Hi, I'd like us to do a camera quadcopter that looks like a twin-fin fighter jet. It's for older kids and their parents, who want something that looks good on a shelf and still flies properly. Mid-priced toy: cost matters on every piece, but not at the expense of flight. Plan on 60,000 a year. We're a toy moulding house, so keep sideways-moving steel in the tools for places where nothing else works. The people on the final line have screwdrivers, not soldering irons.

It has to hover for 0.18 h on a charge, just under eleven minutes, and still climb when the battery is nearly flat. Keep it under 250 g ready to fly, because the rules get harder above that. It goes into a box 310 x 280 x 110 mm with nothing taken off, however the rotors happen to have stopped. It should stand and roll on wheels like a jet, with no wires showing. Indoors it should hold its place and height by itself. Kids will bump it into things, so a 10 N knock on a motor or a wheel mustn't damage it.

One camera must be set by hand anywhere from level to straight down and stay there. A second one gives a fixed view ahead. The battery changes without tools and charges from an ordinary USB-C lead, and a spare should be able to charge while the other one flies. Blades will break, so a parent must be able to change one with a single small tool and see which blade goes where.

# The design

## What the brief asks in numbers

The pieces add up to about 211 g with leads. My specification line carries 175 g as a rough estimate, but I size the loads at 211 g.

- Weight: 0.211 × 9.81 = 2.07 N, or 53 g a rotor in hover.
- Knock: 10 N is about five times the weight. It sizes the wings and legs; thrust does not.
- Energy: 35 W × 0.18 h = 6.3 Wh.

## Fitting rotors to a jet

The motors hang bell down under the wing pods and tailplanes, 180 mm apart across and 164 mm lengthwise. The middle of the rotors is at y 39. The battery sits aft to bring the centre of mass there, at an estimated y 38.

| Choice | Alternative | Why it loses |
|---|---|---|
| Rotors under the wings | On top | Air enters the disc at about 4 m/s and speeds up below it; on top, that faster stream strikes the wing |
| 128 mm rotors | 100 mm | Ideal hover power rises by 128/100, so 0.18 h becomes about 0.14 h |
| 128 mm rotors | 145 mm | Radius 72.5 mm; the camera mount's corner is under 70 mm from the front left shaft |
| Folding blades | Rigid propellers | A rear one that stops lengthwise makes the craft 324 mm long; crosswise, 308 mm wide |
| One lithium cell | Two in series | Half the current, but 5 V from USB-C no longer charges the pack directly |
| 0.9 mm shells | 1.2 mm | About 25 g more, which cuts hover to about 0.15 h |

With the blades folded, the craft measures 249 × 276 × 98 mm.

## Rotor drive

Each rotor is driven directly by a bought 1503 brushless motor of 4,500 rpm/V, which gives 2.12 mN m per ampere above 0.25 A.

| State | Torque | Current | Speed |
|---|---|---|---|
| Hover | 6.1 mN m | 3.1 A | 7,950 rpm |
| Motor rating | 7.9 mN m | 4 A | – |
| Full throttle, full cell | 10.4 mN m | 5.2 A | 10,400 rpm |

The voltage closes at full throttle. The motor needs 10,400/4,500 + 5.2 × 0.23 = 3.5 V, and the cell gives 4.2 − 21 × 0.033 = 3.5 V. Thrust goes with speed squared: (10,400/7,950)² = 1.7 times the weight. At 3.5 V, where the flight ends, it is about 1.3 times. Full throttle exceeds the motor's rating, so it is for short bursts. A child may hold the stick up, so the flight board brings each motor back to 4 A, which still lifts 7.9/6.1 = 1.3 times the weight; how soon has to be found by a heating test.

Two 2 × 5 × 2 bearings carry the shaft, and thrust presses the bell toward its base.

## Blades that fold and can be changed

A blade weighs about 0.76 g, centred 31 mm from the shaft. At full speed it pulls 0.00076 × 0.031 × 1,089² = 28 N. It swings on a steel shoulder screw with a 1.5 mm hexagon socket, so one key changes any blade. One raised dot marks clockwise blades and their motor places; two dots mark anticlockwise ones.

## Wings that hold a motor

The motor stands 61 mm outside the fuselage side. A 10 N knock therefore puts 610 N mm into the wing root, against 54 N mm from full thrust. One thin skin would twist, so six screws along the edges close each wing into a box, and tongues inside the seam line the skins up. Two bulkheads stiffen the pod. A tapered rib backs the corner between wing and pod.

## Wheels and legs

The legs hold the craft high enough for the rotors: the lowest blade edge is 35 mm above the floor. A 10 N side push at the ground acts 47 mm below a main leg's socket. The flatted section there has a modulus of 7.27 mm³, so it sees 470/7.27 = 65 MPa. That is too much for ABS, so the legs are glass-filled nylon. Cross ribs carry each main socket into the shell's side.

## Battery, boards and hidden leads

The 1,800 mAh cell holds 6.66 Wh. Its 15C rating allows 27 A, and the connector 25 A, against 21 A at most. The pack has its own 1 A USB-C charger, so a spare charges away from the craft.

The pack slides in from the tail. A 2 mm arm on each side catches behind the end wall. Passing the wall bends it by 0.95 mm over about 15 mm, a strain of 1.5 × 2 × 0.95/15² = 1.3 %.

The flight board sits on four silicone grommets. A barometer holds height, and an optical-flow sensor looking through the belly holds position. Motor leads plug in and run inside the wings, or beside the battery and out along the tailplanes, pressed into notched ribs. Where they cross the 3.2 mm gap between a motor's seat and its bell, they would show, so a moulded wall 2.7 mm deep stands round them and leaves the bell 0.5 mm. It closes the gap about a third of the way round, so the heating test is run with it. The two battery leads are soldered to the board on the bench, before the final line.

## Two cameras

The fixed camera sits in the chin. The other tilts in a mount under the left side of the belly, below a dummy lens. An O-ring of 1.5 mm section in a 1.2 mm gap on each side is squeezed by a fifth and holds the angle. The lead would show behind the camera, so a wall on the mount hides it: it stands 4 mm behind the head and reaches 4 mm below the lead.

## Pieces and processes

At 60,000 a year, moulding suits every plastic piece. Draft follows the pull, and wells and bosses stand along it.

| Pieces | Material | Process and what it asks |
|---|---|---|
| Shells | ABS | Moulded; gates in holes that are drilled out afterwards |
| Pod undersides, fins, button | ABS | Moulded; open or flat forms |
| Nose cone | ABS | Moulded in one piece, parted on its middle plane, with a slide for the hollow |
| Canopy | PC | Moulded in a polished cavity |
| Camera housing, mount, caps, lens parts | ABS | Moulded; rings chromed |
| Battery tray and lid | ABS | Moulded, welded by ultrasound |
| Legs | PA6-GF30 | Moulded; one hole crosses the pull |
| Wheels | PP | Moulded, parted round the tread |
| Blades | PA6 | Moulded in two hands |
| Axle pins | C10C steel | Cold headed, knurled |
| Blade screws | 23MnB4 steel | Cold headed, thread rolled, hardened |
| Flight board | FR4 | Four layers, assembled by machine |

Motors, cells, connectors, camera modules, video board, flow sensor, charger, lights and standard screws are bought.

## Building and opening it

1. Fit the rear motors, legs and wheels, cameras and tail lights to the lower shell.
2. Screw in the video board and flow sensor, then the flight board with the battery plug.
3. Screw the pods, with their motors, to the lower wings, and plug in the leads.
4. Set the nose cone and button, then close the upper shell with its canopy and fins.
5. Drive the shell screws from below, fit the blades by their dots and slide in the battery.

The same screws open the craft for repair. The pack is welded and is replaced whole.

## Check against the brief

The model below still lacks the thicker upper shell, the changes to legs, sockets and wheels, and whatever the tailplanes turn out to need, and they hold up its release; both cameras and the visible leads wait for the buyer's answer.

| Target | Verdict |
|---|---|
| Twin-fin jet for the shelf | Two fins, intakes and nozzles are drawn; the looks are for the buyer to judge |
| 60,000 a year | Met by the choice of processes |
| Box 310 × 280 × 110 mm | Met: 249 × 276 × 98 mm, blades folded by hand from wherever they stopped |
| Under 250 g | Estimated 211 g; to be weighed |
| 0.18 h hover | Not shown: 6.66 Wh/35 W = 0.19 h takes the whole charge, but the flight ends at 3.5 V; to be tested with the thicker shell. Under 0.18 h, the pack needs a larger cell |
| Climbs on a low battery | Estimated thrust 1.3 times weight; to be tested |
| Holds place and height | Sensors fitted; to be tested |
| 10 N on a wheel | Not shown: 65 MPa in the main leg, before the notch at its flats; about 38 MPa estimated in its socket, where ABS yields at about 40; about 33 MPa at the edges of the wheel's bore, about where PP yields. The flats need rounded corners, the socket thicker walls and the wheel a longer hub; then to be tested |
| 10 N on a motor | Missed: pushed upward, an estimated 57 MPa at the edge of the pod's corner rib, where ABS would whiten first. The tailplanes, which carry the rear motors, are not worked out; to be tested. The upper shell must be thickened round that rib until the estimate falls to 30 MPa, a quarter below ABS's yield of about 40, and the tailplanes need the same sum; the added grams shorten the hover |
| Stands and rolls on wheels | Met: the centre of mass, at y 38, lies between the wheels at y -44.5 and 90; the camera, pointed down, clears the floor by 14 mm |
| No wires showing | Met in part: walls hide the tilting camera's lead and 2.7 of the 3.2 mm in which each motor's leads would show, and the other leads run inside. The 0.5 mm slit over each bell has to stay, and from underneath, in flight, a little of the camera's black lead can be seen. Question for the buyer: is that hidden enough, or must the camera's wall be closed underneath? The motors' cooling with the walls is to be tested |
| Camera level to straight down | Range met; grip to be tested. At level, the left nose wheel stands in the lower inboard part of the view, and the nose cone and the front left blades reach into its upper part; the buyer must say whether that will do or the camera has to move |
| Fixed view ahead | Met in part: the nose cone reaches far ahead of the chin and hides the middle of the view from about 3° above level. Question for the buyer: is that view enough, or may the nose be blunter and carry this camera in its tip? |
| Battery change, USB-C, spare charging | Met: two finger latches, and a charger in every pack |
| Blade change with one tool | Met: a 1.5 mm key, and matching dots |
| No soldering on the final line | Met; it is done on the bench |
| Few sideways tool parts | Met: kept for holes and hollows that cross the pull; the camera mount needs three |
| Mid-priced | Not costed; pieces, tools and assembly have to be before release |

I accept three more trade-offs: the motors are open to dust, the wheels neither steer nor brake, and the welded pack can't be repaired.

design.py (build123d, millimetres) builds the pieces and their assembly, and ends with product, the parts list, where each made piece names the folder of its shop programs. Its other words: bodies: what moves as one, the first standing still; joins: how the copies of a body hold; joints: a tree, each at 0 in the pose drawn; holds_by: the pair that keeps a setting, or hand, or load; stops: copies that meet at the end of a range; followers: pushed along until they touch; rolls: how it runs on the floor; cables: drawn only; order: each copy with the way it comes from, and how far; show: about six seconds of the product at work; along: threaded on before the wire is fixed; yearly: how many are made in a year; spec: the ratings, loads, sizes and flows of such a product; drives: what moves each axis; balances: it walks, flies, swims or balances. Part 1 of 3:

FILE: design.py
"""Jet-styled camera quadcopter. +x runs along the left wing, the nose points to -y, the wheels stand on z = 0."""

import math
from functools import cache
from itertools import pairwise

from build123d import *


# ---- Mouldings and screws ----
SKIN, WALL, RIB = 0.9, 1.0, 0.9  # the shells and the camera's mount; the other mouldings; ribs at their tips
DRAFT, RIB_DRAFT, SHUT_OFF = 1.5, 0.6, 3.5  # walls, ribs, and the edges of notches and steps, where steel shuts on steel
CORNER_R, ROOT_R = SKIN / 2, 0.25  # hollow corners between walls, and the roots of ribs and bosses
PLAY = 0.15
GROOVE_W, GROOVE_DEEP = 0.6, 0.25
SCREW_D, PILOT_D, CLEAR_D, BOSS_D = 1.7, 1.35, 2.0, 3.4
WELL_D, WELL_BORE, WELL_FLOOR, CUP_DEEP = 5.6, 3.7, 1.1, 0.8  # screw wells in the underside

# ---- Rotors ----
ROTOR_X, FRONT_Y, REAR_Y = 90, -43, 121
FRONT_SENSES, REAR_SENSES = {1: -1, -1: 1}, {1: 1, -1: -1}  # by side, 1 the left; 1 is anticlockwise from above
FRONT_SEAT_Z, REAR_SEAT_Z, SEAT_T = 53, 55, 1.2
BELL_D, BELL_TOP, CAP_TOP, MOTOR_H = 18.4, 3.2, 8.4, 10.7  # depths below the seat
BASE_D, BASE_T, MOTOR_PILOT_D, MOTOR_PCD = 13, 2, 5, 10  # 1503 motor face: 3 x M1.6 on a 10 circle
MOTOR_ANGLES = (180, 60, -60)  # from the side on which the leads leave
SHAFT_D, BEARING_D, BEARING_W, BEARING_TOPS = 2, 5, 2, (0.3, 5.6)
STATOR_D, STATOR_H, STATOR_TOP, SLOTS, POLES = 15, 3, 4.2, 9, 12
LEAD_OUT, LEAD_SLOT = 8, (2.8, 11.4)  # passes the motor's flat Pico-Lock 2.0 plug
LEAD_COVER = (4, 9.7, 6, 2.7)  # hides the leads over the bell: near and far end from the motor's axis, half width, drop below the seat
MOTOR_WASHER = (4.4, 0.4)  # under the motor screws' heads: 10 MPa on the seat at 0.04 N m
DOTS, DOT_D, DOT_H, DOT_PITCH = {-1: 1, 1: 2}, 1.2, 0.3, 2.4  # raised on blades and beside their motors: one clockwise, two anticlockwise
DOT_OUT = 11.5  # from the motor's axis
PIVOT_R, ROOT_D, ROOT_H, ROOT_SINK, END_PLAY = 5.5, 5.8, 5.4, 1.2, 0.3
# A blade pulls 28 N at full speed, 3.9 under the cap: the shoulder's seat stays shut at 110 MPa
SHOULDER_D, BLADE_THREAD, THREAD_RELIEF, BLADE_HEAD, BLADE_SOCKET = 3, (2, 0.4), (2.1, 0.5), (4, 1.2), (1.5, 0.9)
BLADE_PITCH = 60
# Blade: distance from its pivot, chord, how far the leading edge lies ahead, drop below the bell, thickness, share of the full pitch angle
BLADE = [(1.5, 4.2, 2.1, 2.9, 1.6, 0), (6, 5.4, 2.6, 2.9, 1.5, 0.3), (13, 11.2, 4.6, 3.4, 1.2, 0.8), (22, 15, 5.8, 4.1, 1.1, 1),
         (36, 13.8, 5.2, 4.1, 1.0, 1), (50, 10, 3.4, 3.9, 0.9, 1), (58.5, 5.8, 0.8, 3.8, 0.8, 1)]  # a 128 rotor clears the camera by 5
BLADE_EDGE = 0.6
BLADE_SWING = {1: [(-229.5, 5.5), (-5.3, 233.5)], -1: [(-233.5, 5.3), (-5.5, 229.5)]}  # from folded, until the two blades of a rotor meet

# ---- Fuselage ----
SEAM = [(-104, 54), (-66, 60), (-45, 56), (70, 56), (88, 61.5)]  # y, z of the joint between the shells
NOSE_Y, NOSE_Z, NOSE_DROOP = -103, 58, 12
TAIL_END_Y = 111
# Round bodies: y, half width, widest line, crown, fullness (0 an ellipse, 1 nearly square)
FOREBODY = [(-108, 10.3, 52, 67.4, 0.2), (-95, 11.2, 52, 71.2, 0.25), (-84, 11.5, 52, 74.3, 0.3), (-60, 11.8, 52, 80.3, 0.45), (-35, 12, 52, 84, 0.45),
            (-15, 12, 52, 84, 0.3), (8, 11, 52, 82.6, 0.1), (36, 9, 52, 79.4, 0)]
KEEL = [(-108, 10.3, 54.5, 47.6, 0.1), (-95, 11.1, 56.5, 48.4, 0.1), (-84, 11.3, 58.3, 49.4, 0.1), (-66, 11.3, 61.2, 50.2, 0.1), (-56, 11, 61.5, 50.4, 0.1)]
NACELLE_X = 10.8
NACELLE = [(24, 5, 73, 79, 0), (34, 8.5, 73, 81.3, 0), (48, 10.1, 72, 83, 0), (62, 10.4, 71, 83.4, 0), (78, 10.2, 69, 81.7, 0), (95, 9.4, 65, 77.6, 0)]
NOZZLE = [(90, 8.3, 63, 76.6, 0.1), (100, 8.1, 63, 75.2, 0.1), (109, 7.2, 63, 73, 0.1)]
NACELLE_SEAM, NOZZLE_SEAM = 86, 102
# Centre body: y, half width, crown, shoulder across, shoulder down, camber
DECK = [(-47, 17, 66, 7, 7, 0.5), (-41, 21.9, 71.5, 8, 10, 1.5), (-33, 25.9, 75.2, 9, 10, 2), (-20, 28.5, 78, 8, 8, 2), (0, 29, 80.2, 7, 6, 2), (25, 29, 80.8, 5, 4, 2),
        (48, 28.8, 79, 4, 3, 1), (70, 28.5, 77.2, 3, 3, 0.3), (88, 28, 74.8, 3, 3, 0.2), (100, 27, 70.5, 3, 3, 0.2), (TAIL_END_Y, 25.5, 66.5, 3, 3, 0.2)]
DECK_FOOT = 53
BELLY_Z, BELLY_W, BELLY_R = 44, 17.8, 3  # the flat of the belly, its half width and its bends
BELLY_RISE, BELLY_TAPER = [(-70, 50), (-38, BELLY_Z)], [(-43, 11.5), (-24, BELLY_W)]  # y, z; y, half width
INTAKE_W, INTAKE_Y, INTAKE_SETBACK = 19.4, -65, 1.5
INTAKE_MOUTH = (12.4, 17.4, 52.6)  # from x, to x, sill
RAMP = [(-68, 64.4), (-60, 66.3), (-50, 70.6), (-41, 75), (-29, 78.2), (-9, 80.4), (10, 80.3), (30, 78.5)]  # y, z of the intakes' top
RAMP_LINES, RAMP_HATCH = (-59.5, -49.5, -28), (13, 16.8, -46.3, -42)
SPINE_PANEL = [(-10.8, 0), (-8.6, 26), (8.6, 26), (10.8, 0)]
BOOM_X, BOOM_W, BOOM_Y, BOOM_Z = 22.4, 4.8, (64, 121), (78.6, 75.4)
CREASE_R = 0.2  # round the nacelles and booms, which stand close together
CANOPY_Y, CANOPY_Z, CANOPY_TILT, CANOPY_WALL = -58.5, 74.2, 11.5, 1.25
CANOPY_OVAL, CANOPY_BUBBLE, CANOPY_RIM = (8.4, 25), (9.1, 29), (1.7, 0.45)
CANOPY_LUGS = [(-88.5, 64.6), (-29, 75)]  # y, top of the lug
BUTTON_Y, BUTTON_D, BUTTON_HOLE_D, BUTTON_TOP, BUTTON_COLLAR_Z = 25, 7.6, 8, 81.6, 78.2
BUTTON_TRAVEL, BUTTON_FLOAT = 0.25, 0.4  # the button sits over the switch's plunger, clear of its collar
COLLAR_D, COLLAR_LEAD = 10.6, 0.6
CHIN_W, CHIN_Y, CHIN_Z, CHIN_LENS_Z = 6.2, (-68, -50), 39, 44
VENTS = [(x + dx, y) for x, y in ((-3, -4), (0, 29)) for dx in (-4, 0, 4)]  # the air from the intakes leaves under the boards

# ---- Wings and pods ----
WING = [(21.5, -29), (124.5, 39), (116.5, 57), (86, 41), (21.5, 43)]
WING_SEAM = (29, 69.2, -0.115)  # x, z there, slope
WING_FLOOR = (29, 62.3, -0.083)
# Wing sections: leading edge (x, y, z), crown z, trailing edge (x, y, z)
WING_RIBS = [((20, -32, 70.9), 78, (20, 37, 78.2)), ((50, -12, 68), 73.9, (50, 38, 73.7)), ((82, 9, 64.7), 67.4, (82, 38.8, 67.6)),
             ((118, 33, 61.2), 62.3, (110, 51, 62.4)), ((127.5, 39, 58.9), 59.7, (118, 56, 60.3))]
WING_PANELS, WING_PANEL_W = [(52, 7, 26.3), (62, 12.7, 30.3), (71.8, 17.3, 34)], 4.2  # x, front y, back y
WING_SLAT = [(43, -12), (43.7, -2.3), (75.7, 16), (75, 9.6)]
WING_FLAPS = [[(47, 36.5), (47, 44)], [(70, 36.5), (70, 43)], [(102.5, 44), (99.5, 50)]]  # the joints between the flaps
TONGUE_X, TONGUE_DEEP = ((32, 77), (80, 32)), 1.2  # on the upper skin, inside the leading and the trailing edge
POD_Z = 58.4
POD = [(-62.5, 0.6), (-61, 2.7), (-57, 5.7), (-49, 9.2), (-40, 11.5), (-30, 12.5), (-12, 12.3), (3, 12), (16, 11.6), (26, 10.6), (33, 8), (37, 4)]  # y, radius
POD_RINGS, POD_STEP_Y = (-29.5, 2.5), -32
POD_SCREWS, POD_JOINT_Z, POD_RIB_Z = [(ROTOR_X, -24), (ROTOR_X, 6)], 61, 65  # each on a bulkhead in both halves
POD_TIE, POD_TIE_TOP = (ROTOR_X, 26, 55.9), 60.4  # the screw that holds the pod's underside to the lower wing
POD_LEAD_X = ROTOR_X - 6
LED_D, POD_LED = 3, (ROTOR_X, -12.5, 50.2)  # x, y, top of its sleeve

# ---- Tailplanes and fins ----
TAIL = [(22, 83), (45.5, 103.5), (52.5, 95.3), (107.5, 118.5), (99, 137.5), (52, 126.6), (22, 120.5)]
TAIL_TOP = [(18, 73.2), (48.5, 70.4), (112, 57.2)]  # x, z
TAIL_FLOOR = (27, SEAM[-1][1], -0.105)
TAIL_PROUD, TAIL_RIM, TAIL_STEP = 0.3, 2.2, (4, 1.6)  # the step under the tip: long, high
TAIL_PANEL = [(49, 117), (54, 108), (94, 122), (91, 130.5), (49, 117), (27, 102)]
TAIL_ROOT_PANEL = [(27.2, 102.3), (27.2, 113), (46, 121), (90, 130.2)]
TAIL_LED = (62, 108, 60.6)
FIN, FIN_T = [(66, 78.5), (82, 97.4), (102.5, 96.6), (103.5, 76.4)], 1.8  # y, z
FIN_TAB, FIN_TAB_DEEP = (77, 97), 3.5
FIN_PANEL = [(79.5, 79.5), (85, 91.8), (95, 92.6), (98, 78.5)]

# ---- Inside ----
# Shell screws: x, y, z of the joint between boss and well
NOSE_SCREW = (0, CANOPY_LUGS[0][0], CANOPY_LUGS[0][1] - CANOPY_WALL)
# The wing's screws stand against its leading and trailing edge, so that the two skins twist as a closed box
WING_SCREWS = [(36, -15.2, 65.8), (56, -2, 63.2), (75, 10.5, 61), (36, 39, 65.8), (76, 37.8, 61), (105, 30.4, 58.2)]
TIP_WELL_FLOOR = 1.5  # of the last, where the wing is thin: it keeps the screw's point off the upper skin
CORNER_RIB_T, CORNER_RIB_Z = 2, 63.7  # backs the corner between wing and pod: its thick end, its underside
SHELL_SCREWS = [(14, -50, 62), *WING_SCREWS, (36, 109, 63.2), (74, 118, 59), (95.5, 131, 55.1)]
WING_CLIPS, TAIL_CLIPS, CLIP_NOTCH = [(44, 3), (66, 16)], [(46, 116), (62, 120)], (2.6, 4)  # notched ribs that grip the leads; wide, deep
BAY_CLIPS, BAY_CLIP_X, BAY_CLIP_TOP = (47, 81), 23.2, 63.6  # they keep the rear leads beside the battery, and line the upper shell up
NECK_L, NECK_RIBS = 7, [(-98, 51), (-100, 67.1)]  # y, tip of the lower and of the upper shell's rib
BOARD_W, BOARD_L, BOARD_T, BOARD_Y, BOARD_Z, BOARD_HOLE_D = 38, 56, 1.0, 4, 59, 3.5
BOARD_HOLES = [(x, BOARD_Y + y) for x in (-15.5, 15.5) for y in (-24.5, 24.5)]
GROMMET_D, GROMMET_LIP, SLEEVE_D, SLEEVE_FLANGE = 4.6, 1.0, 2.5, (5, 0.4)  # the lips as squeezed; the sleeve's flange is wider than the board's hole
BAROMETER = (0, 14.5)
MOTOR_SOCKETS = [(14.4, -3.2), (14.4, 11.2)]  # x, y on the left side; their mouths face outward
LIGHT_SOCKETS = [(15.6, -13.6), (15.6, 21.6)]
VIDEO_SOCKET, FLOW_SOCKET, ANTENNA_PAD, SUPPLY_PADS = (-5.5, -21), (5.5, -21), (11.2, -17.6), [(-7.5, 28.5), (7.5, 28.5)]
SWITCH_W, SWITCH_H, PLUNGER_D, PLUNGER_H = 6, 3.6, 3.5, 16.4
VIDEO_BOARD, VIDEO_Z, VIDEO_HOLES = (-13, 9, -17, 9), 49.7, [(-10.5, -14.5), (6.5, 6.5)]
FLOW_Y, FLOW_Z, FLOW_HOLE, FLOW_WINDOW_D = 18, 49.7, (-7, 18), 5.5
BATTERY_W, BATTERY_Y, BATTERY_Z, BATTERY_H = 33, (41, 117), 45.4, 13.4
BATTERY_PLAY, BATTERY_CORNER, BATTERY_CHAMFER, BATTERY_NOSE_T = 0.3, 2, (1, 0.4), 1.2  # in the bay; the lead-ins and the wall of its nose
CELL, CELL_PAD, CELL_BUFFER = (30, 62, 10), (20, 40, 2), (28, 2, 8)  # 103060 pouch with its protection board; the pad is squeezed to 1.4
CELL_WALL_TOP, BUFFER_SQUEEZED = 55, 1.5
WELD_RIDGE = (0.3, 60)  # height and angle of the lid's energy director, which melts into the tray's rim
LATCH_Y, LATCH_Z, LATCH_T, LATCH_GAP, LATCH_BARB, LATCH_PLAY = 94.5, 50.5, 2, 2.2, 1.1, 0.55  # 3 N on each tab frees it
TAB_RIBS, TAB_RIB_H, TAB_END_Y = (114, 116.5, 119), 0.7, 120.5
SOCKET, SOCKET_NOSE_W = (14, 8, 7.1), 12
CHARGER, USB_SHELL, CHARGE_LIGHT = (27, 7.4, 1), (8.9, 7.3, 3.3), (12, 44.2)  # USB Type-C receptacle
PLUG_EAR_X, PLUG_Y, PLUG_Z, PLUG_BODY_Y = 9.6, 37.6, 49.5, (35.3, 40.7)
BULKHEAD_TOP, BUTTRESS = 54, (5.9, 26, 56)  # the battery's forward stop; x, toe and top of the ribs behind the plug
RAIL_X, GUIDE_FLARE, MOUTH_PLAY = 12, (7, 1.6), 0.9
BATTERY_KEEPERS, KEEPER_RISE = [(44, 47, 53), (97, 102, 110.5)], 2.6  # y of the front end, the ramp's foot and the rear end

# ---- Landing gear ----
WHEEL_D, WHEEL_W, WHEEL_HUB, SPOKES, AXLE_D, AXLE_L, AXLE_HEAD = 20, 4, 3, 6, 2, 8, (3.6, 0.8)
NOSE_LEG, NOSE_HUB = (0, -44.5, 49.5), (-5.6, 5.6)  # x, y, top; ends of the hub
MAIN_LEG, MAIN_HUB = (24, 90, 53.5), (-2.8, 3.4)
MAIN_BRACE, MAIN_BRACE_T = 2.2, 1.3  # its socket stands against the shell's side, between two cross ribs
STRUT_D, HUB_D, KEY_W, KEY_H, LEG_PILOT_L = 4.4, 5.6, 3.6, 6.5, 6
LEG_SOCKET_D, NOSE_BRACE_Y, NOSE_BRACE_TOP = 7.2, -33, 52.6

# ---- Camera ----
CAMERA_X, TILT_Y, TILT_Z = 15.5, -11, 24.7
HEAD_W, HEAD_H, HEAD_FRONT, HEAD_WALL, BARREL_D, BARREL_L = 15.2, 10.6, 5.8, 1.15, 8.7, 4.5
MODULE_W, MODULE_T, MODULE_LENS = 8, 4, (4.5, 4.5)  # 8 x 8 camera module
CHEEK_T, CHEEK_GAP, O_RING = 1.2, 1.2, (4, 1.5)  # an O-ring at each cheek is squeezed by a fifth
PIVOT_CAP, TRUNNION_D, TRUNNION_L, PIVOT_SINK = (8, 2.4), 4, 1.4, 1.3
MOUNT_Y, MOUNT_SCREWS, MOUNT_CABLE = (-16, 14), [(11.5, -10), (11.5, 8)], (13, -2)  # screws and lead
PLUG_SLOT = (3, 9)  # passes the camera's plug
EYE_Z, EYE_D, EYE_L, EYE_SPIGOT_D = 34.8, 5.8, 5.2, 3.6
LENS_RING, RING_T = (BARREL_D - 2.2, MODULE_LENS[0] + 0.1), 1.6

FLOOR_Z = BELLY_Z + SKIN
MOUNT_Z = TILT_Z + HEAD_H / 2 + PLAY
MOUNT_HALF = HEAD_W / 2 + CHEEK_GAP + CHEEK_T
BOSS_END = HEAD_W / 2 + CHEEK_GAP - 0.1
BUTTON_Z = BUTTON_COLLAR_Z - BUTTON_FLOAT
BATTERY_HALF, CELL_Y = BATTERY_W / 2, BATTERY_Y[1] - WALL - 0.5 - CELL[1] / 2
LATCH_X = BATTERY_HALF + LATCH_GAP + LATCH_T + PLAY
GUIDE_TOP = LATCH_Z - 0.4
WHEEL_Z = WHEEL_D / 2
UP, FORWARD = Vector(0, 0, 1), Vector(0, -1, 0)
STANDING = (Align.CENTER, Align.CENTER, Align.MIN)
HANGING = (Align.CENTER, Align.CENTER, Align.MAX)


# ---------------------------------------------------------------- Forms

def tan(degrees):
    return math.tan(math.radians(degrees))


def height(plane, x):
    """Height at x of a plane (x, z there, slope) that falls toward the tips."""
    return plane[1] + plane[2] * (abs(x) - plane[0])


def both(*shapes):
    """The shapes of the left side and their mirror images."""
    return [*shapes, *(s.mirror(Plane.YZ) for s in shapes)]


def sides(points):
    return [(s * p[0], *p[1:]) for p in points for s in (1, -1)]


def row_at(rows, y):
    """The row at y, on curves that pass through the given rows and never overshoot them."""
    rates = [[(v - u) / (b[0] - a[0]) for u, v in zip(a, b)] for a, b in pairwise(rows)]
    slopes = [rates[0], *([2 * p * q / (p + q) if p * q > 0 else 0 for p, q in zip(a, b)] for a, b in pairwise(rates)), rates[-1]]
    k = max([0] + [i for i in range(len(rows) - 1) if rows[i][0] <= y])
    h = rows[k + 1][0] - rows[k][0]
    t = (y - rows[k][0]) / h
    return [(1 + 2 * t) * (1 - t) ** 2 * a + t * (1 - t) ** 2 * h * p + t * t * (3 - 2 * t) * b + t * t * (t - 1) * h * q
            for a, b, p, q in zip(rows[k], rows[k + 1], slopes[k], slopes[k + 1])]


def stations(rows, wall, count, ends):
    """Evenly spaced rows between the ends, each with the wall that its sizes lose."""
    first, last = ends or (rows[0][0] + wall, rows[-1][0] - wall)
    for k in range(count):
        y = first + (last - first) * k / (count - 1)
        slopes = [(b - a) / 0.2 for a, b in zip(row_at(rows, y - 0.1), row_at(rows, y + 0.1))]
        yield row_at(rows, y), [wall * math.hypot(1, s) for s in slopes], 1 - 2 * k / (count - 1)


def arch(w, foot, crown, full):
    """Poles (x, z) of a round-topped section that leaves its feet with draft."""
    rise, h = 0.8 + 0.2 * full, crown - foot
    half = [(w, foot), (w - rise * abs(h) * tan(DRAFT), foot + rise * h), (w * (0.35 + 0.55 * full), foot + h * (1.6 - rise / 2))]
    return half + [(-x, z) for x, z in half[::-1]]


def round_body(rows, wall=0.0, x=0.0, count=12, ends=None):
    """A loft along y through arches; with wall, the room inside it. Both ends lean in by the draft."""
    wires = []
    for (y, w, foot, crown, full), loss, lean in stations(rows, wall, count, ends):
        way = math.copysign(1, crown - foot)
        poles = [Vector(x + u, y + lean * tan(DRAFT) * abs(z - foot), z) for u, z in arch(w - loss[1], foot, crown - way * loss[3], full)]
        feet = [p + Vector(0, -lean * tan(DRAFT), -way) * (0.5 + wall) for p in (poles[-1], poles[0])]
        wires.append(Wire([Edge.make_bezier(*poles), *Wire.make_polygon([poles[-1], *feet, poles[0]], close=False).edges()] if wall else
                          [Edge.make_bezier(*poles), Edge.make_line(poles[-1], poles[0])]))
    return Solid.make_loft(wires)


@cache
def deck(wall=0.0):
    """The centre body: upright sides, round shoulders and a cambered top."""
    wires = []
    for (y, w, crown, across, down, camber), loss, lean in stations(DECK, wall, 24, None):
        foot, top = DECK_FOOT - wall, crown - loss[2]
        w, across, down = w - loss[1], across - loss[1], down - loss[2]
        at = lambda x, z: Vector(x, y + lean * tan(DRAFT) * (z - DECK_FOOT), z)
        side = lambda z: w - (z - SEAM[2][1]) * tan(DRAFT)
        low, edge = top - camber - down, side(top - camber) - across
        shoulder = [(side(low), low), (side(low + 0.55 * down), low + 0.55 * down), (edge + 0.55 * across, top - camber - 1.1 * across * camber / edge), (edge, top - camber)]
        edges = [Edge.make_line(at(side(foot), foot), at(side(low), low)), Edge.make_bezier(*(at(*p) for p in shoulder)),
                 Edge.make_bezier(at(edge, top - camber), at(0, top + camber), at(-edge, top - camber)),
                 Edge.make_bezier(*(at(-x, z) for x, z in shoulder[::-1])), Edge.make_line(at(-side(low), low), at(-side(foot), foot)),
                 Edge.make_line(at(-side(foot), foot), at(side(foot), foot))]
        wires.append(Wire(edges))
    return Solid.make_loft(wires)


def inset(points, by):
    """A polygon that runs anticlockwise, moved inward."""
    moved = []
    for a, b, c in zip(points[-1:] + points[:-1], points, points[1:] + points[:1]):
        u, v = (Vector(*b) - Vector(*a)).normalized(), (Vector(*c) - Vector(*b)).normalized()
        mitre = Vector(-u.Y - v.Y, u.X + v.X) * (by / max(1 + u.dot(v), 0.01))
        moved.append((b[0] + mitre.X, b[1] + mitre.Y))
    return moved


def prism(points, low, high, by=0.0, draft=DRAFT, true_at=None):
    """An upright block on a polygon that narrows upward (downward, with a negative draft).
    low, high and true_at, where it has the polygon's size less by, are heights or sloping planes."""
    z = lambda level, x: level[1] + level[2] * (x - level[0]) if isinstance(level, tuple) else level
    true_at = (low if draft > 0 else high) if true_at is None else true_at
    base, step = inset(points, by), inset(points, by + tan(draft))
    rings = []
    for level in (low, high):
        ring = []
        for (x, y), (u, v) in zip(base, step):
            start, way = Vector(x, y, z(true_at, x)), Vector(u - x, v - y, z(true_at, u) + 1 - z(true_at, x))
            ring.append(start + way * ((z(level, x) - start.Z) / (way.Z - z(level, u) + z(level, x))))
        rings.append(ring)
    faces = [*rings, *([a, b, d, c] for (a, c), (b, d) in pairwise([*zip(*rings), (rings[0][0], rings[1][0])]))]
    return Solid(Shell([Face(Wire.make_polygon(f)) for f in faces])).fix()


def box(x0, x1, y0, y1):
    return [(x0, y0), (x1, y0), (x1, y1), (x0, y1)]


def lifted(plane, by):
    return plane[0], plane[1] + by, plane[2]


def across(profile, x0, x1):
    """A polygon of (y, z), drawn from x0 to x1."""
    return Solid.extrude(Face(Wire.make_polygon([(x0, y, z) for y, z in profile])), (x1 - x0, 0, 0))


def along(profile, y0, y1):
    """A polygon of (x, z), drawn from y0 to y1."""
    return Solid.extrude(Face(Wire.make_polygon([(x, y0, z) for x, z in profile])), (0, y1 - y0, 0))


def one(shape):
    """The single solid that a boolean has left."""
    (solid,) = Compound(shape).solids() if isinstance(shape, list) else shape.solids()
    return solid


def sharp_edges(solid, way=1):
    """The edges at which two faces meet by 30 degrees or more: those that stand out (1), or the hollow ones (-1)."""
    normals, found = {}, []
    for face in solid.faces():
        for edge in (e for e in face.edges() if e.length > 0.01):
            normal = face.normal_at(edge @ 0.5)
            other = normals.setdefault(edge, normal)
            if normal.get_angle(other) > 30 and way * normal.cross(other).dot(edge % 0.5) > 0:
                found.append(edge)
    return found


def eased(room, mouth, radius=CORNER_R):
    """A room that is open at the top (1) or the bottom (-1), with the corners between its walls rounded."""
    rim = [e for f in room.faces() if f.geom_type != GeomType.REVOLUTION and f.normal_at().Z * mouth > 0.9 for e in f.edges()]
    return one(room.fillet(radius, [e for e in sharp_edges(room) if e not in rim]))


def blended(bodies, *zones):
    """The bodies fused, with the creases between them rounded. Each zone is a radius, and a test of the points that it holds."""
    solid = fused(*bodies)
    creases = [e @ 0.5 for e in new_edges(*bodies, combined=solid) if e.length > SKIN]
    for radius, holds in zones:
        solid = one(solid.fillet(radius, [e for e in solid.edges() if holds(e @ 0.5) and any((e @ 0.5 - p).length < 0.001 for p in creases)]))
    return solid


def rooted(room, features, where=lambda edge: True):
    """A room less the ribs and bosses that stand in it, with their roots and the corners between them rounded. The ledges and cups at their tips stay square."""
    tips = {round(f.center().Z, 3) for feature in features for f in feature.faces().filter_by(Axis.Z)}
    before, room = set(room.edges()), one(room.cut(*features))
    at_tip = lambda e: any(all(abs((e @ t).Z - z) < 0.002 for t in (0, 0.4, 1)) for z in tips)
    return one(room.fillet(ROOT_R, [e for e in sharp_edges(room) if e not in before and where(e) and not at_tip(e)]))


@cache
def under_ramp(wall=0.0):
    """All that lies under the intakes' curved top."""
    points = [Vector(-30, y, z) for y, z in RAMP]
    curve = Edge.make_spline(points)
    points = [curve @ t + (curve % t).cross(Vector(wall, 0, 0)) for t in (k / 14 for k in range(15))]
    ends = Wire.make_polygon([points[-1], (-30, points[-1].Y, 40), (-30, points[0].Y, 40), points[0]], close=False)
    return Solid.extrude(Face(Wire([Edge.make_spline(points), *ends.edges()])), (60, 0, 0))


def intakes(wall=0.0):
    return one(under_ramp(wall) & prism(box(-INTAKE_W, INTAKE_W, INTAKE_Y, 26), 52 - wall, 90, wall, true_at=62))


def boom(wall=0.0):
    """The ridge that carries a fin."""
    rise = (BOOM_Z[1] - BOOM_Z[0]) / (BOOM_Y[1] - BOOM_Y[0])
    top = across([(50, 57 - wall), (130, 57 - wall), *((y, BOOM_Z[0] + rise * (y - BOOM_Y[0]) - wall) for y in (130, 50))], 0, 40)
    ridge = one(top & prism(box(BOOM_X - BOOM_W / 2, BOOM_X + BOOM_W / 2, *BOOM_Y), 50, 90, wall, 1, true_at=BOOM_Z[0]))
    return ridge if wall else ridge.fillet(CORNER_R, [e for e in ridge.edges() if abs((e % 0).Z) > 0.9])


@cache
def under_wing(wall=0.0):
    """All that lies under the wing's cambered top and bevelled trailing edge."""
    wires = []
    for front, crown, back in WING_RIBS:
        a, b = Vector(front) - Vector(0, 0, 1.04 * wall), Vector(back) - Vector(0, 0, 1.04 * wall)
        way = Vector(b.X - a.X, b.Y - a.Y).normalized()
        b -= way * (0.5 * wall)
        middle = Vector((a.X + b.X) / 2, (a.Y + b.Y) / 2, 2 * (crown - 1.04 * wall) - (a.Z + b.Z) / 2)
        heel = b + way * 10 - Vector(0, 0, 14)
        rest = Wire.make_polygon([b, heel, (heel.X, heel.Y, 40), (a.X, a.Y, 40), a], close=False)
        wires.append(Wire([Edge.make_bezier(a, middle, b), *rest.edges()]))
    return Solid.make_loft(wires, ruled=True)


def wing(wall=0.0):
    return one(under_wing(wall) & prism(WING, 52 - wall, 90, wall, 1, true_at=WING_SEAM))


@cache
def pod(wall=0.0, rings=()):
    """A wing pod, turned about its axis, with its ring grooves; with wall, the room inside it."""
    first, last = POD[0][0] + 2 * wall, POD[-1][0] - 2.5 * wall
    radius = lambda y: row_at(POD, y)[1] - wall * math.hypot(1, (row_at(POD, y + 0.1)[1] - row_at(POD, y - 0.1)[1]) / 0.2)
    stops, edges = [first, *(y + side * GROOVE_W / 2 for y in rings for side in (-1, 1)), last], []
    for k, (a, b) in enumerate(pairwise(stops)):
        if k % 2:
            edges += Wire.make_polygon([(radius(a), a), (radius(a) - GROOVE_DEEP, a + 0.1), (radius(b) - GROOVE_DEEP, b - 0.1), (radius(b), b)], close=False).edges()
        else:
            count = round((b - a) / 2)
            edges.append(Edge.make_spline([Vector(radius(y), y) for y in (a + (b - a) * i / count for i in range(count + 1))]))
    edges += Wire.make_polygon([(radius(last), last), (0, last), (0, first), (radius(first), first)], close=False).edges()
    return Solid.revolve(Face(Wire(edges)), 360, Axis.Y).rotate(Axis.Y, -4).translate((ROTOR_X, 0, POD_Z))


@cache
def under_tail(wall=0.0):
    """All that lies under the tailplane's top, which bends down outside the step."""
    root, knee, tip = (Vector(x, 70, z - 1.02 * wall) for x, z in TAIL_TOP)
    ends = Wire.make_polygon([tip, (tip.X, 70, 40), (root.X, 70, 40), root], close=False)
    return Solid.extrude(Face(Wire([Edge.make_bezier(root, knee, knee, knee, tip), *ends.edges()])), (0, 80, 0))


@cache
def tailplane(wall=0.0):
    block = prism(TAIL, lifted(TAIL_FLOOR, -3 - wall), 90, wall, true_at=TAIL_FLOOR)
    corners = [e for e in block.edges() if abs((e % 0).Z) > 0.9 and e.center().X > TAIL[0][0] + 5]
    solid = one(under_tail(wall) & block.fillet(1.8 - wall, corners))
    rim = [e for e in solid.faces().sort_by(Axis.Z)[-1].edges() if e.center().X > TAIL[0][0] + 5]
    return solid if wall else solid.fillet(0.7, rim)


def engine(rows, count, seam, wall):
    """A nacelle or its nozzle, with a seam round it; with wall, the room inside it."""
    body = round_body(rows, wall, NACELLE_X, count)
    band = across(box(seam - GROOVE_W / 2, seam + GROOVE_W / 2, row_at(rows, seam)[2] + 3, 90), -5, 30)
    return body if wall else one(body.cut(band.cut(round_body(rows, GROOVE_DEEP, NACELLE_X, count))))


def upper_bodies(wall=0.0):
    """With wall, the rooms inside them."""
    ease = lambda body: eased(body, -1) if wall else body
    forebody = round_body(FOREBODY, wall, ends=(FOREBODY[0][0] - wall, FOREBODY[-1][0] - wall))
    left = [engine(NACELLE, 8, NACELLE_SEAM, wall), engine(NOZZLE, 4, NOZZLE_SEAM, wall), boom(wall), wing(wall), pod(wall, () if wall else POD_RINGS), tailplane(wall)]
    return [ease(deck(wall)), ease(intakes(wall)), forebody, *both(*map(ease, left))]


@cache
def under_seam():
    """All that lies under the joint between the shells, apart from wings and pods."""
    lengthwise = across([(-160, 20), (160, 20), (160, SEAM[-1][1]), *SEAM[::-1], (-160, SEAM[0][1])], -150, 150)
    roof = [(TAIL_FLOOR[0], TAIL_FLOOR[1]), (150, height(TAIL_FLOOR, 150)), (150, 10)]
    return one(lengthwise & along([(-x, z) for x, z in roof[::-1]] + roof, -170, 170))


def fused(first, *rest):
    return one(first.fuse(*rest))


def peg(x, y, foot, tip, d, draft=RIB_DRAFT):
    """A round boss or core pin that is d across at its tip and thickens toward its foot."""
    length, way = abs(foot - tip), math.copysign(1, foot - tip)
    plane = Plane((x, y, tip), z_dir=(0, 0, way))
    return Solid.make_cone(d / 2, d / 2 + length * tan(draft), length, plane) if draft else Solid.make_cylinder(d / 2, length, plane)


def rod(start, way, d, length):
    return Solid.make_cylinder(d / 2, length, Plane(start, z_dir=way))


def rib(x0, x1, y0, y1, foot, tip):
    """A rib that has these sizes at its tip and thickens toward its foot."""
    return prism(box(x0, x1, y0, y1), min(foot, tip), max(foot, tip), draft=math.copysign(RIB_DRAFT, tip - foot), true_at=tip)


def notch(x0, x1, y0, y1, mouth, floor):
    """What is cut from a rim: it has these sizes at its floor, and its edges lean for the shut-off."""
    return prism(box(x0, x1, y0, y1), floor, mouth, draft=-SHUT_OFF, true_at=floor)


def cross_rib(x0, x1, y, foot, tip):
    return rib(x0, x1, y - RIB / 2, y + RIB / 2, foot, tip)


def lead_notch(x, y, top):
    """What is cut from a cross rib to grip a bundle of leads."""
    return rib(x - CLIP_NOTCH[0] / 2, x + CLIP_NOTCH[0] / 2, y - 2, y + 2, top + 1, top - CLIP_NOTCH[1])


def dots(sense, at, way):
    """The mark of a rotor's sense: a row of dots about a point of a face that looks down."""
    places = [Vector(at) + Vector(way) * DOT_PITCH * (k - (DOTS[sense] - 1) / 2) for k in range(DOTS[sense])]
    return [peg(p.X, p.Y, p.Z + 0.4, p.Z - DOT_H, DOT_D, 10) for p in places]


def lead_cover(x, y, heading, near, far, half, tip, foot):
    """A thin wall that hangs round three sides of a lead and is open toward x, y. These are its inner sizes at its tip."""
    c, s = math.cos(math.radians(heading)), math.sin(math.radians(heading))
    plan = [(near, -half - RIB), (far + RIB, -half - RIB), (far + RIB, half + RIB), (near, half + RIB), (near, half), (far, half), (far, -half), (near, -half)]
    wall = prism([(x + u * c - v * s, y + u * s + v * c) for u, v in plan], tip, foot, draft=-RIB_DRAFT, true_at=tip)
    return wall.fillet(ROOT_R, [e for e in wall.edges() if abs((e % 0).Z) > 0.9])


def line_of(points, closed=False):
    """The face of a panel line along a path."""
    if closed:
        return Face(Wire.make_polygon(inset(points, -GROOVE_W / 2)), [Wire.make_polygon(inset(points, GROOVE_W / 2))])
    ahead = lambda a, b: (2 * a[0] - b[0], 2 * a[1] - b[1])
    path = [ahead(points[0], points[1]), *points, ahead(points[-1], points[-2])]
    return Face(Wire.make_polygon(inset(path, GROOVE_W / 2)[1:-1] + inset(path, -GROOVE_W / 2)[-2:0:-1]))


def engraving(faces, *skins):
    """What is cut away where these faces are sunk into the skins from above."""
    floors = [s.translate((0, 0, -GROOVE_DEEP)) for s in skins]
    return [max(Solid.extrude(f.translate((0, 0, 55)), (0, 0, 40)).cut(*floors).solids(), key=lambda s: s.volume) for f in faces]


def oval(by, low, high):
    """An upright oval round the cockpit, less by, that narrows upward."""
    rings = [Wire([Edge.make_ellipse(*(r - by - (z - CANOPY_Z) * tan(1) for r in CANOPY_OVAL[::-1]), Plane((0, CANOPY_Y, z), x_dir=(0, 1, 0), z_dir=UP))]) for z in (low, high)]
    return Solid.make_loft(rings, ruled=True)


def deck_half(y):
    return row_at(DECK, y)[1]


def behind_nose(by=0.0):
    """y, z of two points on the leaning joint between the nose cone and the shells."""
    return [(NOSE_Y + by - (z - NOSE_Z) * tan(NOSE_DROOP), z) for z in (30, 75)]


def neck_rib(y, tip, foot):
    return cross_rib(-3, 3, y, foot, tip)


def boss_cup(x, y, joint):
    return peg(x, y, joint + CUP_DEEP + 1, joint, BOSS_D + 2 * PLAY, 8)


def well_floor(x, y):
    return TIP_WELL_FLOOR if (abs(x), y) == WING_SCREWS[-1][:2] else WELL_FLOOR


def well(x, y, joint, foot, cup=CUP_DEEP):
    """A screw well that rises to a boss of the upper shell: its post, the cup in which the boss stands, and its bore."""
    post, seat = peg(x, y, foot, joint + cup, WELL_D), joint - well_floor(x, y)
    bore = [peg(x, y, foot - 3, seat, WELL_BORE), peg(x, y, seat - 0.5, joint, CLEAR_D, 0)]
    return post.cut(boss_cup(x, y, joint)) if cup else post, fused(*bore)


# ---------------------------------------------------------------- Upper shell

@cache
def upper_outside():
    """The skin of fuselage, wings, pods and tailplanes, with its panel lines."""
    forebody = round_body(FOREBODY)
    rim = oval(-CANOPY_RIM[0], 66, 90) & forebody.translate((0, 0, CANOPY_RIM[1]))
    panels = [line_of([(x, front), (x + WING_PANEL_W, front + 2), (x + WING_PANEL_W, back + 2), (x, back)], True) for x, front, back in WING_PANELS]
    ramp = [Face(Wire.make_polygon(box(6, INTAKE_W + 0.2, y - GROOVE_W / 2, y + GROOVE_W / 2))) for y in RAMP_LINES] + [Face(Wire.make_polygon(box(*RAMP_HATCH)))]
    bodies = upper_bodies()
    lip = along([(INTAKE_W + x - (z - 62) * tan(DRAFT), z) for x, z in box(-GROOVE_DEEP, 1, 55, 70)], RAMP_LINES[0] - GROOVE_W / 2, RAMP_LINES[0] + GROOVE_W / 2)
    bodies[1] = one(bodies[1].cut(*both(*engraving(ramp, under_ramp()))).cut(*both(lip)))
    tail = [line_of(TAIL_PANEL[:4], True), line_of([(TAIL_PANEL[4][0] - 1, TAIL_PANEL[4][1] - 0.7), TAIL_PANEL[5]]), line_of(TAIL_ROOT_PANEL)]
    lines = both(*engraving([*panels, line_of(WING_SLAT), *map(line_of, WING_FLAPS)], under_wing()), *engraving((tail[0] + tail[1:]).faces(), under_tail()))
    # The creases along the fuselage and at the tailplanes' roots are rounded
    fore = lambda p: abs(p.X) < BOOM_X and p.Y < BUTTON_Y and p.Z > SEAM[2][1] + 0.5
    aft = lambda p: p.Y > (BUTTON_Y if abs(p.X) < BOOM_X else BOOM_Y[0]) and p.Z > SEAM[-1][1] + 0.5
    skin = blended(bodies, (CREASE_R, aft), (CORNER_R, fore))
    return one(fused(skin, rim).cut(*lines, *engraving([line_of(SPINE_PANEL)], deck(), forebody, intakes())))


def under_wing_seam():
    return prism(WING, 30, WING_SEAM, -0.1, SHUT_OFF, true_at=WING_SEAM)


@cache
def under_upper():
    """All that lies under the upper shell's rim."""
    pods = prism(box(ROTOR_X - 16, ROTOR_X + 16, -70, 45), 30, POD_Z, draft=3)
    nose = across([*behind_nose(), (-125, 75), (-125, 30)], -20, 20) & prism(box(-18, 18, -122, -90), 25, 80, draft=3)
    step = prism(edge_strip(*TAIL[3:5], -3, TAIL_STEP[0], 4), 30, lifted(TAIL_FLOOR, TAIL_STEP[1]), draft=3, true_at=TAIL_FLOOR)
    return fused(under_seam(), *both(pods, under_wing_seam(), step), nose)


def edge_strip(a, b, near, far, past=0.0):
    """A strip along the edge from a to b of an anticlockwise outline, from near to far inside it."""
    a, b = Vector(*a), Vector(*b)
    way = (b - a).normalized()
    corners = [(a - way * past, near), (b + way * past, near), (b + way * past, far), (a - way * past, far)]
    return [(p.X - way.Y * by, p.Y + way.X * by) for p, by in corners]


def wing_tongues():
    """They hang inside the rim of the lower wing."""
    tongues = []
    for (a, b), ends in zip((WING[0:2], WING[3:5]), TONGUE_X):
        edge = [(x, row_at([a, b] if a < b else [b, a], x)[1]) for x in ends]
        root = prism(edge_strip(*edge, SKIN / 2, SKIN + 1, -0.2), WING_SEAM, lifted(WING_SEAM, 4), draft=-RIB_DRAFT, true_at=WING_SEAM)
        tongue = prism(edge_strip(*edge, SKIN + PLAY, SKIN + PLAY + RIB), lifted(WING_SEAM, -TONGUE_DEEP), lifted(WING_SEAM, 4.5), draft=-RIB_DRAFT, true_at=lifted(WING_SEAM, -TONGUE_DEEP))
        tongues.append(fused(root, tongue))
    return tongues


def keeper(front, foot, back):
    """A rib over the battery, whose ramp leads it down onto its rails."""
    z = BATTERY_Z + BATTERY_H + BATTERY_PLAY
    ramp = across([(front - 1, z), (foot, z), (back + 0.5, z + KEEPER_RISE + 0.2), (back + 0.5, 90), (front - 1, 90)], -2, 2)
    return one(rib(-RIB / 2, RIB / 2, front, back, 86, z - 0.5) & ramp)


def upper_bosses():
    places = [*sides(SHELL_SCREWS), *sides([(*p, POD_JOINT_Z) for p in POD_SCREWS]), *((0, *lug) for lug in CANOPY_LUGS)]
    bosses = [peg(x, y, z + 14, z, BOSS_D) for x, y, z in places]
    bulkheads = [cross_rib(x - 11, x + 11, y, POD_Z + 14, POD_RIB_Z) for x, y in POD_SCREWS]
    # A tapered rib from the leading edge's boss to the pod's rear one backs the corner between wing and pod
    wide, narrow = (edge_strip(WING_SCREWS[2][:2], POD_SCREWS[1], -t / 2, t / 2) for t in (CORNER_RIB_T, RIB))
    bulkheads.append(prism([wide[0], *narrow[1:3], wide[3]], CORNER_RIB_Z, POD_Z + 14, draft=-RIB_DRAFT, true_at=CORNER_RIB_Z))
    collar = peg(0, BUTTON_Y, 84, BUTTON_COLLAR_Z, COLLAR_D).cut(peg(0, BUTTON_Y, BUTTON_COLLAR_Z - 1, BUTTON_COLLAR_Z + COLLAR_LEAD + 0.1, BUTTON_HOLE_D - 0.2, 45))
    return places, [*bosses, *both(*bulkheads, *wing_tongues()), *(keeper(*ys) for ys in BATTERY_KEEPERS), neck_rib(*NECK_RIBS[1], 72), collar]


@cache
def upper_core():
    """All that lies inside and under the upper shell: the room, less bosses and ribs, with their pilot holes. The corners that take the lower wing's rim stay square."""
    places, features = upper_bosses()
    room = fused(*upper_bodies(SKIN))
    roof = lambda x, y: max(p.Z for p, _ in room.find_intersection_points(Axis((x, y, 0), UP)))
    pilots = [peg(x, y, z - 1, roof(x, y) - 0.1, PILOT_D - 0.15) for x, y, z in places]
    on_seam = lambda e: all(abs(v.Z - height(WING_SEAM, v.X)) < 0.01 for v in e.vertices())
    return fused(rooted(fused(room, under_upper()), features, lambda e: e.length > 2 and not on_seam(e)), *pilots)


def cockpit():
    return oval(-PLAY, 62, 88)


def fin_slots():
    slot = Solid.make_box(FIN_T + 0.1, FIN_TAB[1] - FIN_TAB[0] + 0.2, 5, Plane((BOOM_X - FIN_T / 2 - 0.05, FIN_TAB[0] - 0.1, 75.2)))
    return both(slot)


def make_upper_shell():
    with BuildPart() as shell:
        add(upper_outside())
        add(upper_core(), mode=Mode.SUBTRACT)
        add([cockpit(), *fin_slots()], mode=Mode.SUBTRACT)
        with Locations((0, BUTTON_Y, BUTTON_TOP)):
            Cylinder(BUTTON_HOLE_D / 2, 10, mode=Mode.SUBTRACT)
    return shell.part


# ---------------------------------------------------------------- Lower shell, its underside

@cache
def over_belly(wall=0.0):
    """All that lies over the belly: a flat with sides at 45 degrees, which rises toward the nose."""
    z, sections = BELLY_Z + wall, []
    for y, half in [(-80, BELLY_TAPER[0][1]), *BELLY_TAPER, (120, BELLY_W)]:
        foot = half - wall * tan(22.5)
        section = Face(Wire.make_polygon([(x, y, h) for x, h in [(-foot - 25, z + 25), (-foot, z), (foot, z), (foot + 25, z + 25), (foot + 25, 90), (-foot - 25, 90)]]))
        sections.append(section.fillet_2d(BELLY_R, section.vertices().group_by(Axis.Z)[0]).outer_wire())
    (y0, z0), (y1, z1) = BELLY_RISE
    rise = across([(y0, z0 + 1.02 * wall), (2 * y1 - y0, 2 * z1 - z0 + 1.02 * wall), (130, 35), (130, 95), (y0, 95)], -50, 50)
    return one(Solid.make_loft(sections, ruled=True) & rise)


def tub(wall=0.0):
    wires = []
    for (y, w, *_), loss, lean in stations(DECK, wall, 24, None):
        corner = lambda side, z: (side * (w - loss[1] - 0.05 + (z - SEAM[2][1]) * tan(1)), y - lean * (z - SEAM[-1][1]) * tan(1), z)
        wires.append(Wire.make_polygon([corner(1, 40), corner(1, 76 + wall), corner(-1, 76 + wall), corner(-1, 40)]))
    return one(Solid.make_loft(wires) & over_belly(wall))


# The tailplane's floor lies inside the upper shell's skirt, and runs on under the boom
TAIL_TRAY = inset([(TAIL[0][0] - 1.6, TAIL[0][1] - 1.3), *TAIL[1:-1], (TAIL[-1][0] - 1.6, TAIL[-1][1] - 0.3)], SKIN + 0.2)


def tail_tray(wall=0.0):
    """With wall, the room inside it, which runs straight along the trailing edge: the rim thickens toward the root."""
    *front, tip, knee, (root_x, _) = TAIL_TRAY
    plan = [*front, tip, (root_x, row_at([knee, tip], root_x)[1])] if wall else TAIL_TRAY
    block = prism(plan, lifted(TAIL_FLOOR, wall - TAIL_PROUD), lifted(TAIL_FLOOR, 8 + wall), wall, -1, true_at=lifted(TAIL_FLOOR, TAIL_RIM))
    return block if wall else block.fillet(0.8, [e for e in block.edges() if abs((e % 0).Z) > 0.9 and e.center().X > TAIL[0][0] + 5])


def lower_bodies(wall=0.0):
    """With wall, the rooms inside them. The wing's wells stand against its rim, and are rounded with it."""
    ducts = prism(box(-INTAKE_W, INTAKE_W, INTAKE_Y + INTAKE_SETBACK, -36), 40, 70 + wall, wall + 0.1, -1, true_at=SEAM[1][1]) & over_belly(wall)
    chin = prism(box(-CHIN_W, CHIN_W, *CHIN_Y), CHIN_Z + wall, 54, wall, -2, true_at=CHIN_Z + 1)
    tray = prism(WING, lifted(WING_FLOOR, wall), lifted(WING_SEAM, 3 + wall), wall, -1, true_at=WING_SEAM)
    keel = round_body(KEEL, wall, count=7, ends=(KEEL[0][0] - wall, KEEL[-1][0] - wall))
    centre, tail = [tub(wall), one(ducts), chin], tail_tray(wall)
    if wall:
        posts = [peg(x, y, height(WING_FLOOR, x) - 2, z + CUP_DEEP, WELL_D) for x, y, z in WING_SCREWS]
        tray = fused(eased(one(tray.cut(*posts)), 1), *(boss_cup(*place) for place in WING_SCREWS))
        centre, tail = [eased(room, 1) for room in centre], eased(tail, 1)
    return [*centre, keel, *both(tray, tail)]


@cache
def over_lower():
    """All that lies over the lower shell's rim."""
    tails = prism(TAIL_TRAY, 30, lifted(TAIL_FLOOR, TAIL_RIM), -0.02, SHUT_OFF, true_at=lifted(TAIL_FLOOR, TAIL_RIM))
    return one(Solid.make_box(290, 310, 65, Plane((-145, -155, 35))).cut(under_seam(), *both(under_wing_seam(), tails)))


def motor_holes(y, seat, lead_angle):
    """Holes of a motor's seat on the left side: pilot, screws and leads."""
    at = lambda r, a: (ROTOR_X + r * math.cos(math.radians(lead_angle + a)), y + r * math.sin(math.radians(lead_angle + a)))
    sizes = [((ROTOR_X, y), MOTOR_PILOT_D + 0.2), *((at(MOTOR_PCD / 2, a), 1.8) for a in MOTOR_ANGLES)]
    with BuildPart() as slot:
        with BuildSketch(Plane.XY.offset(seat - 2)):
            with Locations(at(LEAD_OUT, 0)):
                RectangleRounded(*LEAD_SLOT, 0.6, rotation=lead_angle)
        extrude(amount=SEAT_T + 2.6)
    return [*(peg(*p, seat - 2, seat + SEAT_T + 0.6, d, 0) for p, d in sizes), slot.solid()]


def leg_key(grow=0.0):
    """A leg's flatted top, which ends on z = 0."""
    return one(peg(0, 0, -KEY_H - 5 * grow, 0, STRUT_D + 2 * grow, 0) & Solid.make_box(KEY_W + 2 * grow, 8, 8, Plane((-KEY_W / 2 - grow, -4, -7))))


def notched_rib(x, y, floor):
    z, (wide, deep) = height(floor, x) + SKIN, CLIP_NOTCH
    notch = rib(x - 2, x + 2, y - wide / 2, y + wide / 2, z + deep + 2, z + 0.5)
    return one(rib(x - RIB / 2, x + RIB / 2, y - wide / 2 - 1.5, y + wide / 2 + 1.5, z - 0.7, z + deep + 0.5).cut(notch))


def floor_pads():
    """What stands only a little proud of the floor: the battery's rails and the seats of the rear motors."""
    rail = rib(RAIL_X, RAIL_X + RIB, BATTERY_Y[0] - RIB / 2, TAIL_END_Y - 0.6, BELLY_Z, BATTERY_Z)
    return both(rail, peg(ROTOR_X, REAR_Y, REAR_SEAT_Z - 3, REAR_SEAT_Z + SEAT_T, BASE_D + 2.6))

def battery_bay():
    """The left side of the bay: guide and forward stop, the ribs that back the plug, and the cross ribs to the shell's side."""
    x, end, stop = BATTERY_HALF + BATTERY_PLAY + 0.05, TAIL_END_Y - 0.6, BATTERY_Y[0] - 0.05
    (run, flare), (buttress_x, toe, top), heel = GUIDE_FLARE, BUTTRESS, PLUG_BODY_Y[0] - PLAY
    plan = [(x, stop - RIB / 2), (x + RIB, stop - RIB / 2), (x + RIB, end - run), (x + RIB + flare, end), (x + flare, end), (x, end - run)]
    slope = across([(toe, BELLY_Z), (heel + 1, BELLY_Z), (heel + 1, top), (heel - 1, top), (toe, FLOOR_Z + 0.5)], 0, 20)
    parts = [prism(plan, BELLY_Z, GUIDE_TOP, draft=RIB_DRAFT, true_at=GUIDE_TOP),
             rib(SOCKET[0] / 2 + 0.4, x + 2 * RIB, stop - RIB, stop, BELLY_Z, BULKHEAD_TOP), one(rib(buttress_x, buttress_x + RIB, toe - 1, heel, BELLY_Z, top + 0.5) & slope),
             rib(PLUG_EAR_X - RIB / 2, PLUG_EAR_X + RIB / 2, PLUG_Y + 1, stop - RIB / 2, BELLY_Z, PLUG_Z)]
    for y in BAY_CLIPS:
        wall_x, rim = deck_half(y) - SKIN, row_at(SEAM[3:], max(y, SEAM[3][0]))[1]
        web = cross_rib(x + 0.4, wall_x + 0.6, y, BELLY_Z, BAY_CLIP_TOP)
        shoulders = [rib(x0, x1, y - 2, y + 2, BAY_CLIP_TOP + 1, z) for x0, x1, z in [(0, BAY_CLIP_X - 2.9, GUIDE_TOP), (wall_x - 0.4, wall_x + 2, rim - 0.4)]]
        parts.append(one(web.cut(*shoulders, lead_notch(BAY_CLIP_X, y, BAY_CLIP_TOP))))
    return parts


def main_leg_brace():
    """A main leg's socket, with ribs from the battery's guide to the shell's side; the latch passes over their inner ends."""
    x, y, z = MAIN_LEG
    ribs = [rib(BATTERY_HALF + BATTERY_PLAY + 0.4, deck_half(y) - 0.3, at - MAIN_BRACE_T / 2, at + MAIN_BRACE_T / 2, BELLY_Z, z + WELL_FLOOR) for at in (y - MAIN_BRACE, y + MAIN_BRACE)]
    return one(fused(peg(x, y, z - KEY_H, z + WELL_FLOOR, LEG_SOCKET_D), *ribs).cut(rib(0, LATCH_X, y - 6, y + 6, z + 3, GUIDE_TOP)))


def nose_leg_brace():
    """The nose leg's socket, with ribs that lead a knock into the sides, the chin and a cross rib."""
    x, y, z = NOSE_LEG
    ribs = [cross_rib(-INTAKE_W, INTAKE_W, at, BELLY_Z, top) for at, top in ((y, NOSE_BRACE_TOP - 1), (NOSE_BRACE_Y, z))]
    ribs.append(rib(-RIB / 2, RIB / 2, CHIN_Y[1] - 0.3, NOSE_BRACE_Y, BELLY_Z, z))
    return one(fused(peg(x, y, z - KEY_H, NOSE_BRACE_TOP, LEG_SOCKET_D), *ribs).cut(peg(x, y, NOSE_BRACE_TOP + 1, z + WELL_FLOOR, STRUT_D)))


def light_sleeve(x, y, top):
    """A sleeve for a light that shines downward, and its bore."""
    return peg(x, y, top - 5, top, LED_D + 0.1 + 2 * WALL), peg(x, y, top - 6, top, LED_D + 0.1, 0)


@cache
def lower_features():
    """What stands inside the lower shell, what stands out under it, and the holes that open to its outside."""
    inside, outside, holes = [], [], []
    for x, y, z in SHELL_SCREWS:
        floor = BELLY_Z if x < 30 else height(WING_FLOOR if y < 80 else TAIL_FLOOR, x) - 1
        post, bore = well(x, y, z, floor - 1)
        inside += both(post) if (x, y, z) not in WING_SCREWS else []
        holes += both(bore)
        head = z - well_floor(x, y) - 1.3
        outside += both(peg(x, y, z - 0.5, head, WELL_D - 0.1)) if head < floor + 0.5 else []
    post, bore = well(*NOSE_SCREW, BELLY_Z, 0)
    inside, outside, holes = [*inside, post], [*outside, peg(*NOSE_SCREW[:2], SEAM[0][1], NOSE_SCREW[2], WELL_D + 0.4)], [*holes, bore]
    # Posts for the flight board are cored from both ends
    for x, y in BOARD_HOLES:
        inside.append(peg(x, y, BELLY_Z, BOARD_Z - GROMMET_LIP, GROMMET_D - 0.2))
        holes.append(fused(peg(x, y, BELLY_Z - 1, BOARD_Z - 7, CLEAR_D + 0.4), peg(x, y, BOARD_Z - 9, BOARD_Z - GROMMET_LIP, PILOT_D, 0)))
    for x, y, z in [*((*p, VIDEO_Z) for p in VIDEO_HOLES), (*FLOW_HOLE, FLOW_Z), *sides([(PLUG_EAR_X, PLUG_Y, PLUG_Z)])]:
        inside.append(one(peg(x, y, BELLY_Z, z, BOSS_D).cut(peg(x, y, z + 1, FLOOR_Z - 0.1, PILOT_D, 0))))
    # A boss in each wing for the pod's underside
    x, y, z = POD_TIE
    inside += both(peg(x, y, z + 1.5, POD_TIE_TOP, BOSS_D + 0.2))
    outside += both(peg(x, y, POD_TIE_TOP + 0.5, z, BOSS_D))
    holes += both(peg(x, y, z - 1, POD_TIE_TOP, PILOT_D, 0))
    # Keyed sockets for the legs
    inside += [nose_leg_brace(), *both(main_leg_brace())]
    for x, y, z in [NOSE_LEG, *sides([MAIN_LEG])]:
        holes.append(fused(leg_key(0.1).translate((x, y, z)), peg(x, y, z - 1, z + WELL_FLOOR, CLEAR_D, 0)))
    # Recesses for the rear motors, sleeves for the tail lights
    sleeve, light = light_sleeve(*TAIL_LED)
    inside += both(sleeve)
    outside += both(peg(ROTOR_X, REAR_Y, REAR_SEAT_Z + 0.8, REAR_SEAT_Z - 0.4, BASE_D + 2.4))
    outside += both(lead_cover(ROTOR_X, REAR_Y, 180, *LEAD_COVER[:3], REAR_SEAT_Z - LEAD_COVER[3], REAR_SEAT_Z + SEAT_T))
    holes += both(fused(peg(ROTOR_X, REAR_Y, REAR_SEAT_Z - 3, REAR_SEAT_Z, BASE_D + 0.6), *motor_holes(REAR_Y, REAR_SEAT_Z, 180)), light)
    for side, sense in REAR_SENSES.items():
        x = ROTOR_X + DOT_OUT
        outside += dots(sense, (side * x, REAR_Y, height(TAIL_FLOOR, x) - TAIL_PROUD), FORWARD)
    # The battery's bay, and ribs for the leads and the nose cone
    inside += both(*battery_bay())
    inside += both(*(notched_rib(x, y, WING_FLOOR) for x, y in WING_CLIPS), *(notched_rib(x, y, lifted(TAIL_FLOOR, -TAIL_PROUD)) for x, y in TAIL_CLIPS))
    inside.append(neck_rib(*NECK_RIBS[0], 46))
    # Holes for the camera mount, and vents
    holes += [peg(*p, BELLY_Z - 1, FLOOR_Z, CLEAR_D, 0) for p in MOUNT_SCREWS]
    slots = [(*MOUNT_CABLE, *PLUG_SLOT), *((*p, 1.6, 12) for p in VENTS)]
    holes += [rib(x - w / 2, x + w / 2, y - l / 2, y + l / 2, BELLY_Z - 1, FLOOR_Z) for x, y, w, l in slots]
    return inside, outside, holes


def lower_notches():
    """Notches in the rim: the intakes' mouths, the battery's mouth and the ways for the leads into the pods."""
    mouth = notch(*INTAKE_MOUTH[:2], INTAKE_Y - 1, INTAKE_Y + INTAKE_SETBACK + 3, 70, INTAKE_MOUTH[2])
    leads = notch(ROTOR_X - 8, ROTOR_X - 3.5, 6, 18, 70, height(WING_FLOOR, ROTOR_X - 8) + SKIN + 1)
    half = BATTERY_HALF + MOUTH_PLAY
    bay = notch(-half, half, TAIL_END_Y - 1.5, TAIL_END_Y + 2, 70, BATTERY_Z)
    return [*both(mouth, leads), bay, notch(-LATCH_X, LATCH_X, TAIL_END_Y - 1.6, TAIL_END_Y + 1.5, 70, GUIDE_TOP)]


@cache
def lower_outside():
    """The hollow corners under the wings and tailplanes and round the chin, the ducts and the legs' sockets are rounded."""
    nose = across([*behind_nose(), (-125, 75), (-125, 30)], -20, 20)
    under_rim = lambda solid: [e for e in sharp_edges(solid, -1) if (e @ 0.5).Z < WING_FLOOR[1] + 0.5]
    body = fused(*lower_bodies())
    body = fused(body.fillet(CORNER_R, under_rim(body)), *(peg(x, y, z + 1.5, z - KEY_H, LEG_SOCKET_D - 0.2) for x, y, z in [NOSE_LEG, *sides([MAIN_LEG])]))
    return one(fused(body.fillet(ROOT_R, [e for e in under_rim(body) if (e @ 0.5).Z < MAIN_LEG[2] + 1]), *lower_features()[1]).cut(nose))


@cache
def lower_core():
    """All that lies inside and over the lower shell, less its posts and ribs."""
    room = rooted(fused(*lower_bodies(SKIN), over_lower()), lower_features()[0])
    return one(fused(room, *lower_notches()).cut(*floor_pads()))


def chin_window(length=4):
    return rod((0, CHIN_Y[0] + 1.5, CHIN_LENS_Z), FORWARD, MODULE_LENS[0] + 0.3, length)


def make_lower_shell():
    with BuildPart() as shell:
        add(lower_outside())
        add(lower_core(), mode=Mode.SUBTRACT)
        add([*lower_features()[2], chin_window()], mode=Mode.SUBTRACT)
        with Locations((0, FLOW_Y, BELLY_Z)):
            Cylinder(FLOW_WINDOW_D / 2, 4, mode=Mode.SUBTRACT)
    return shell.part
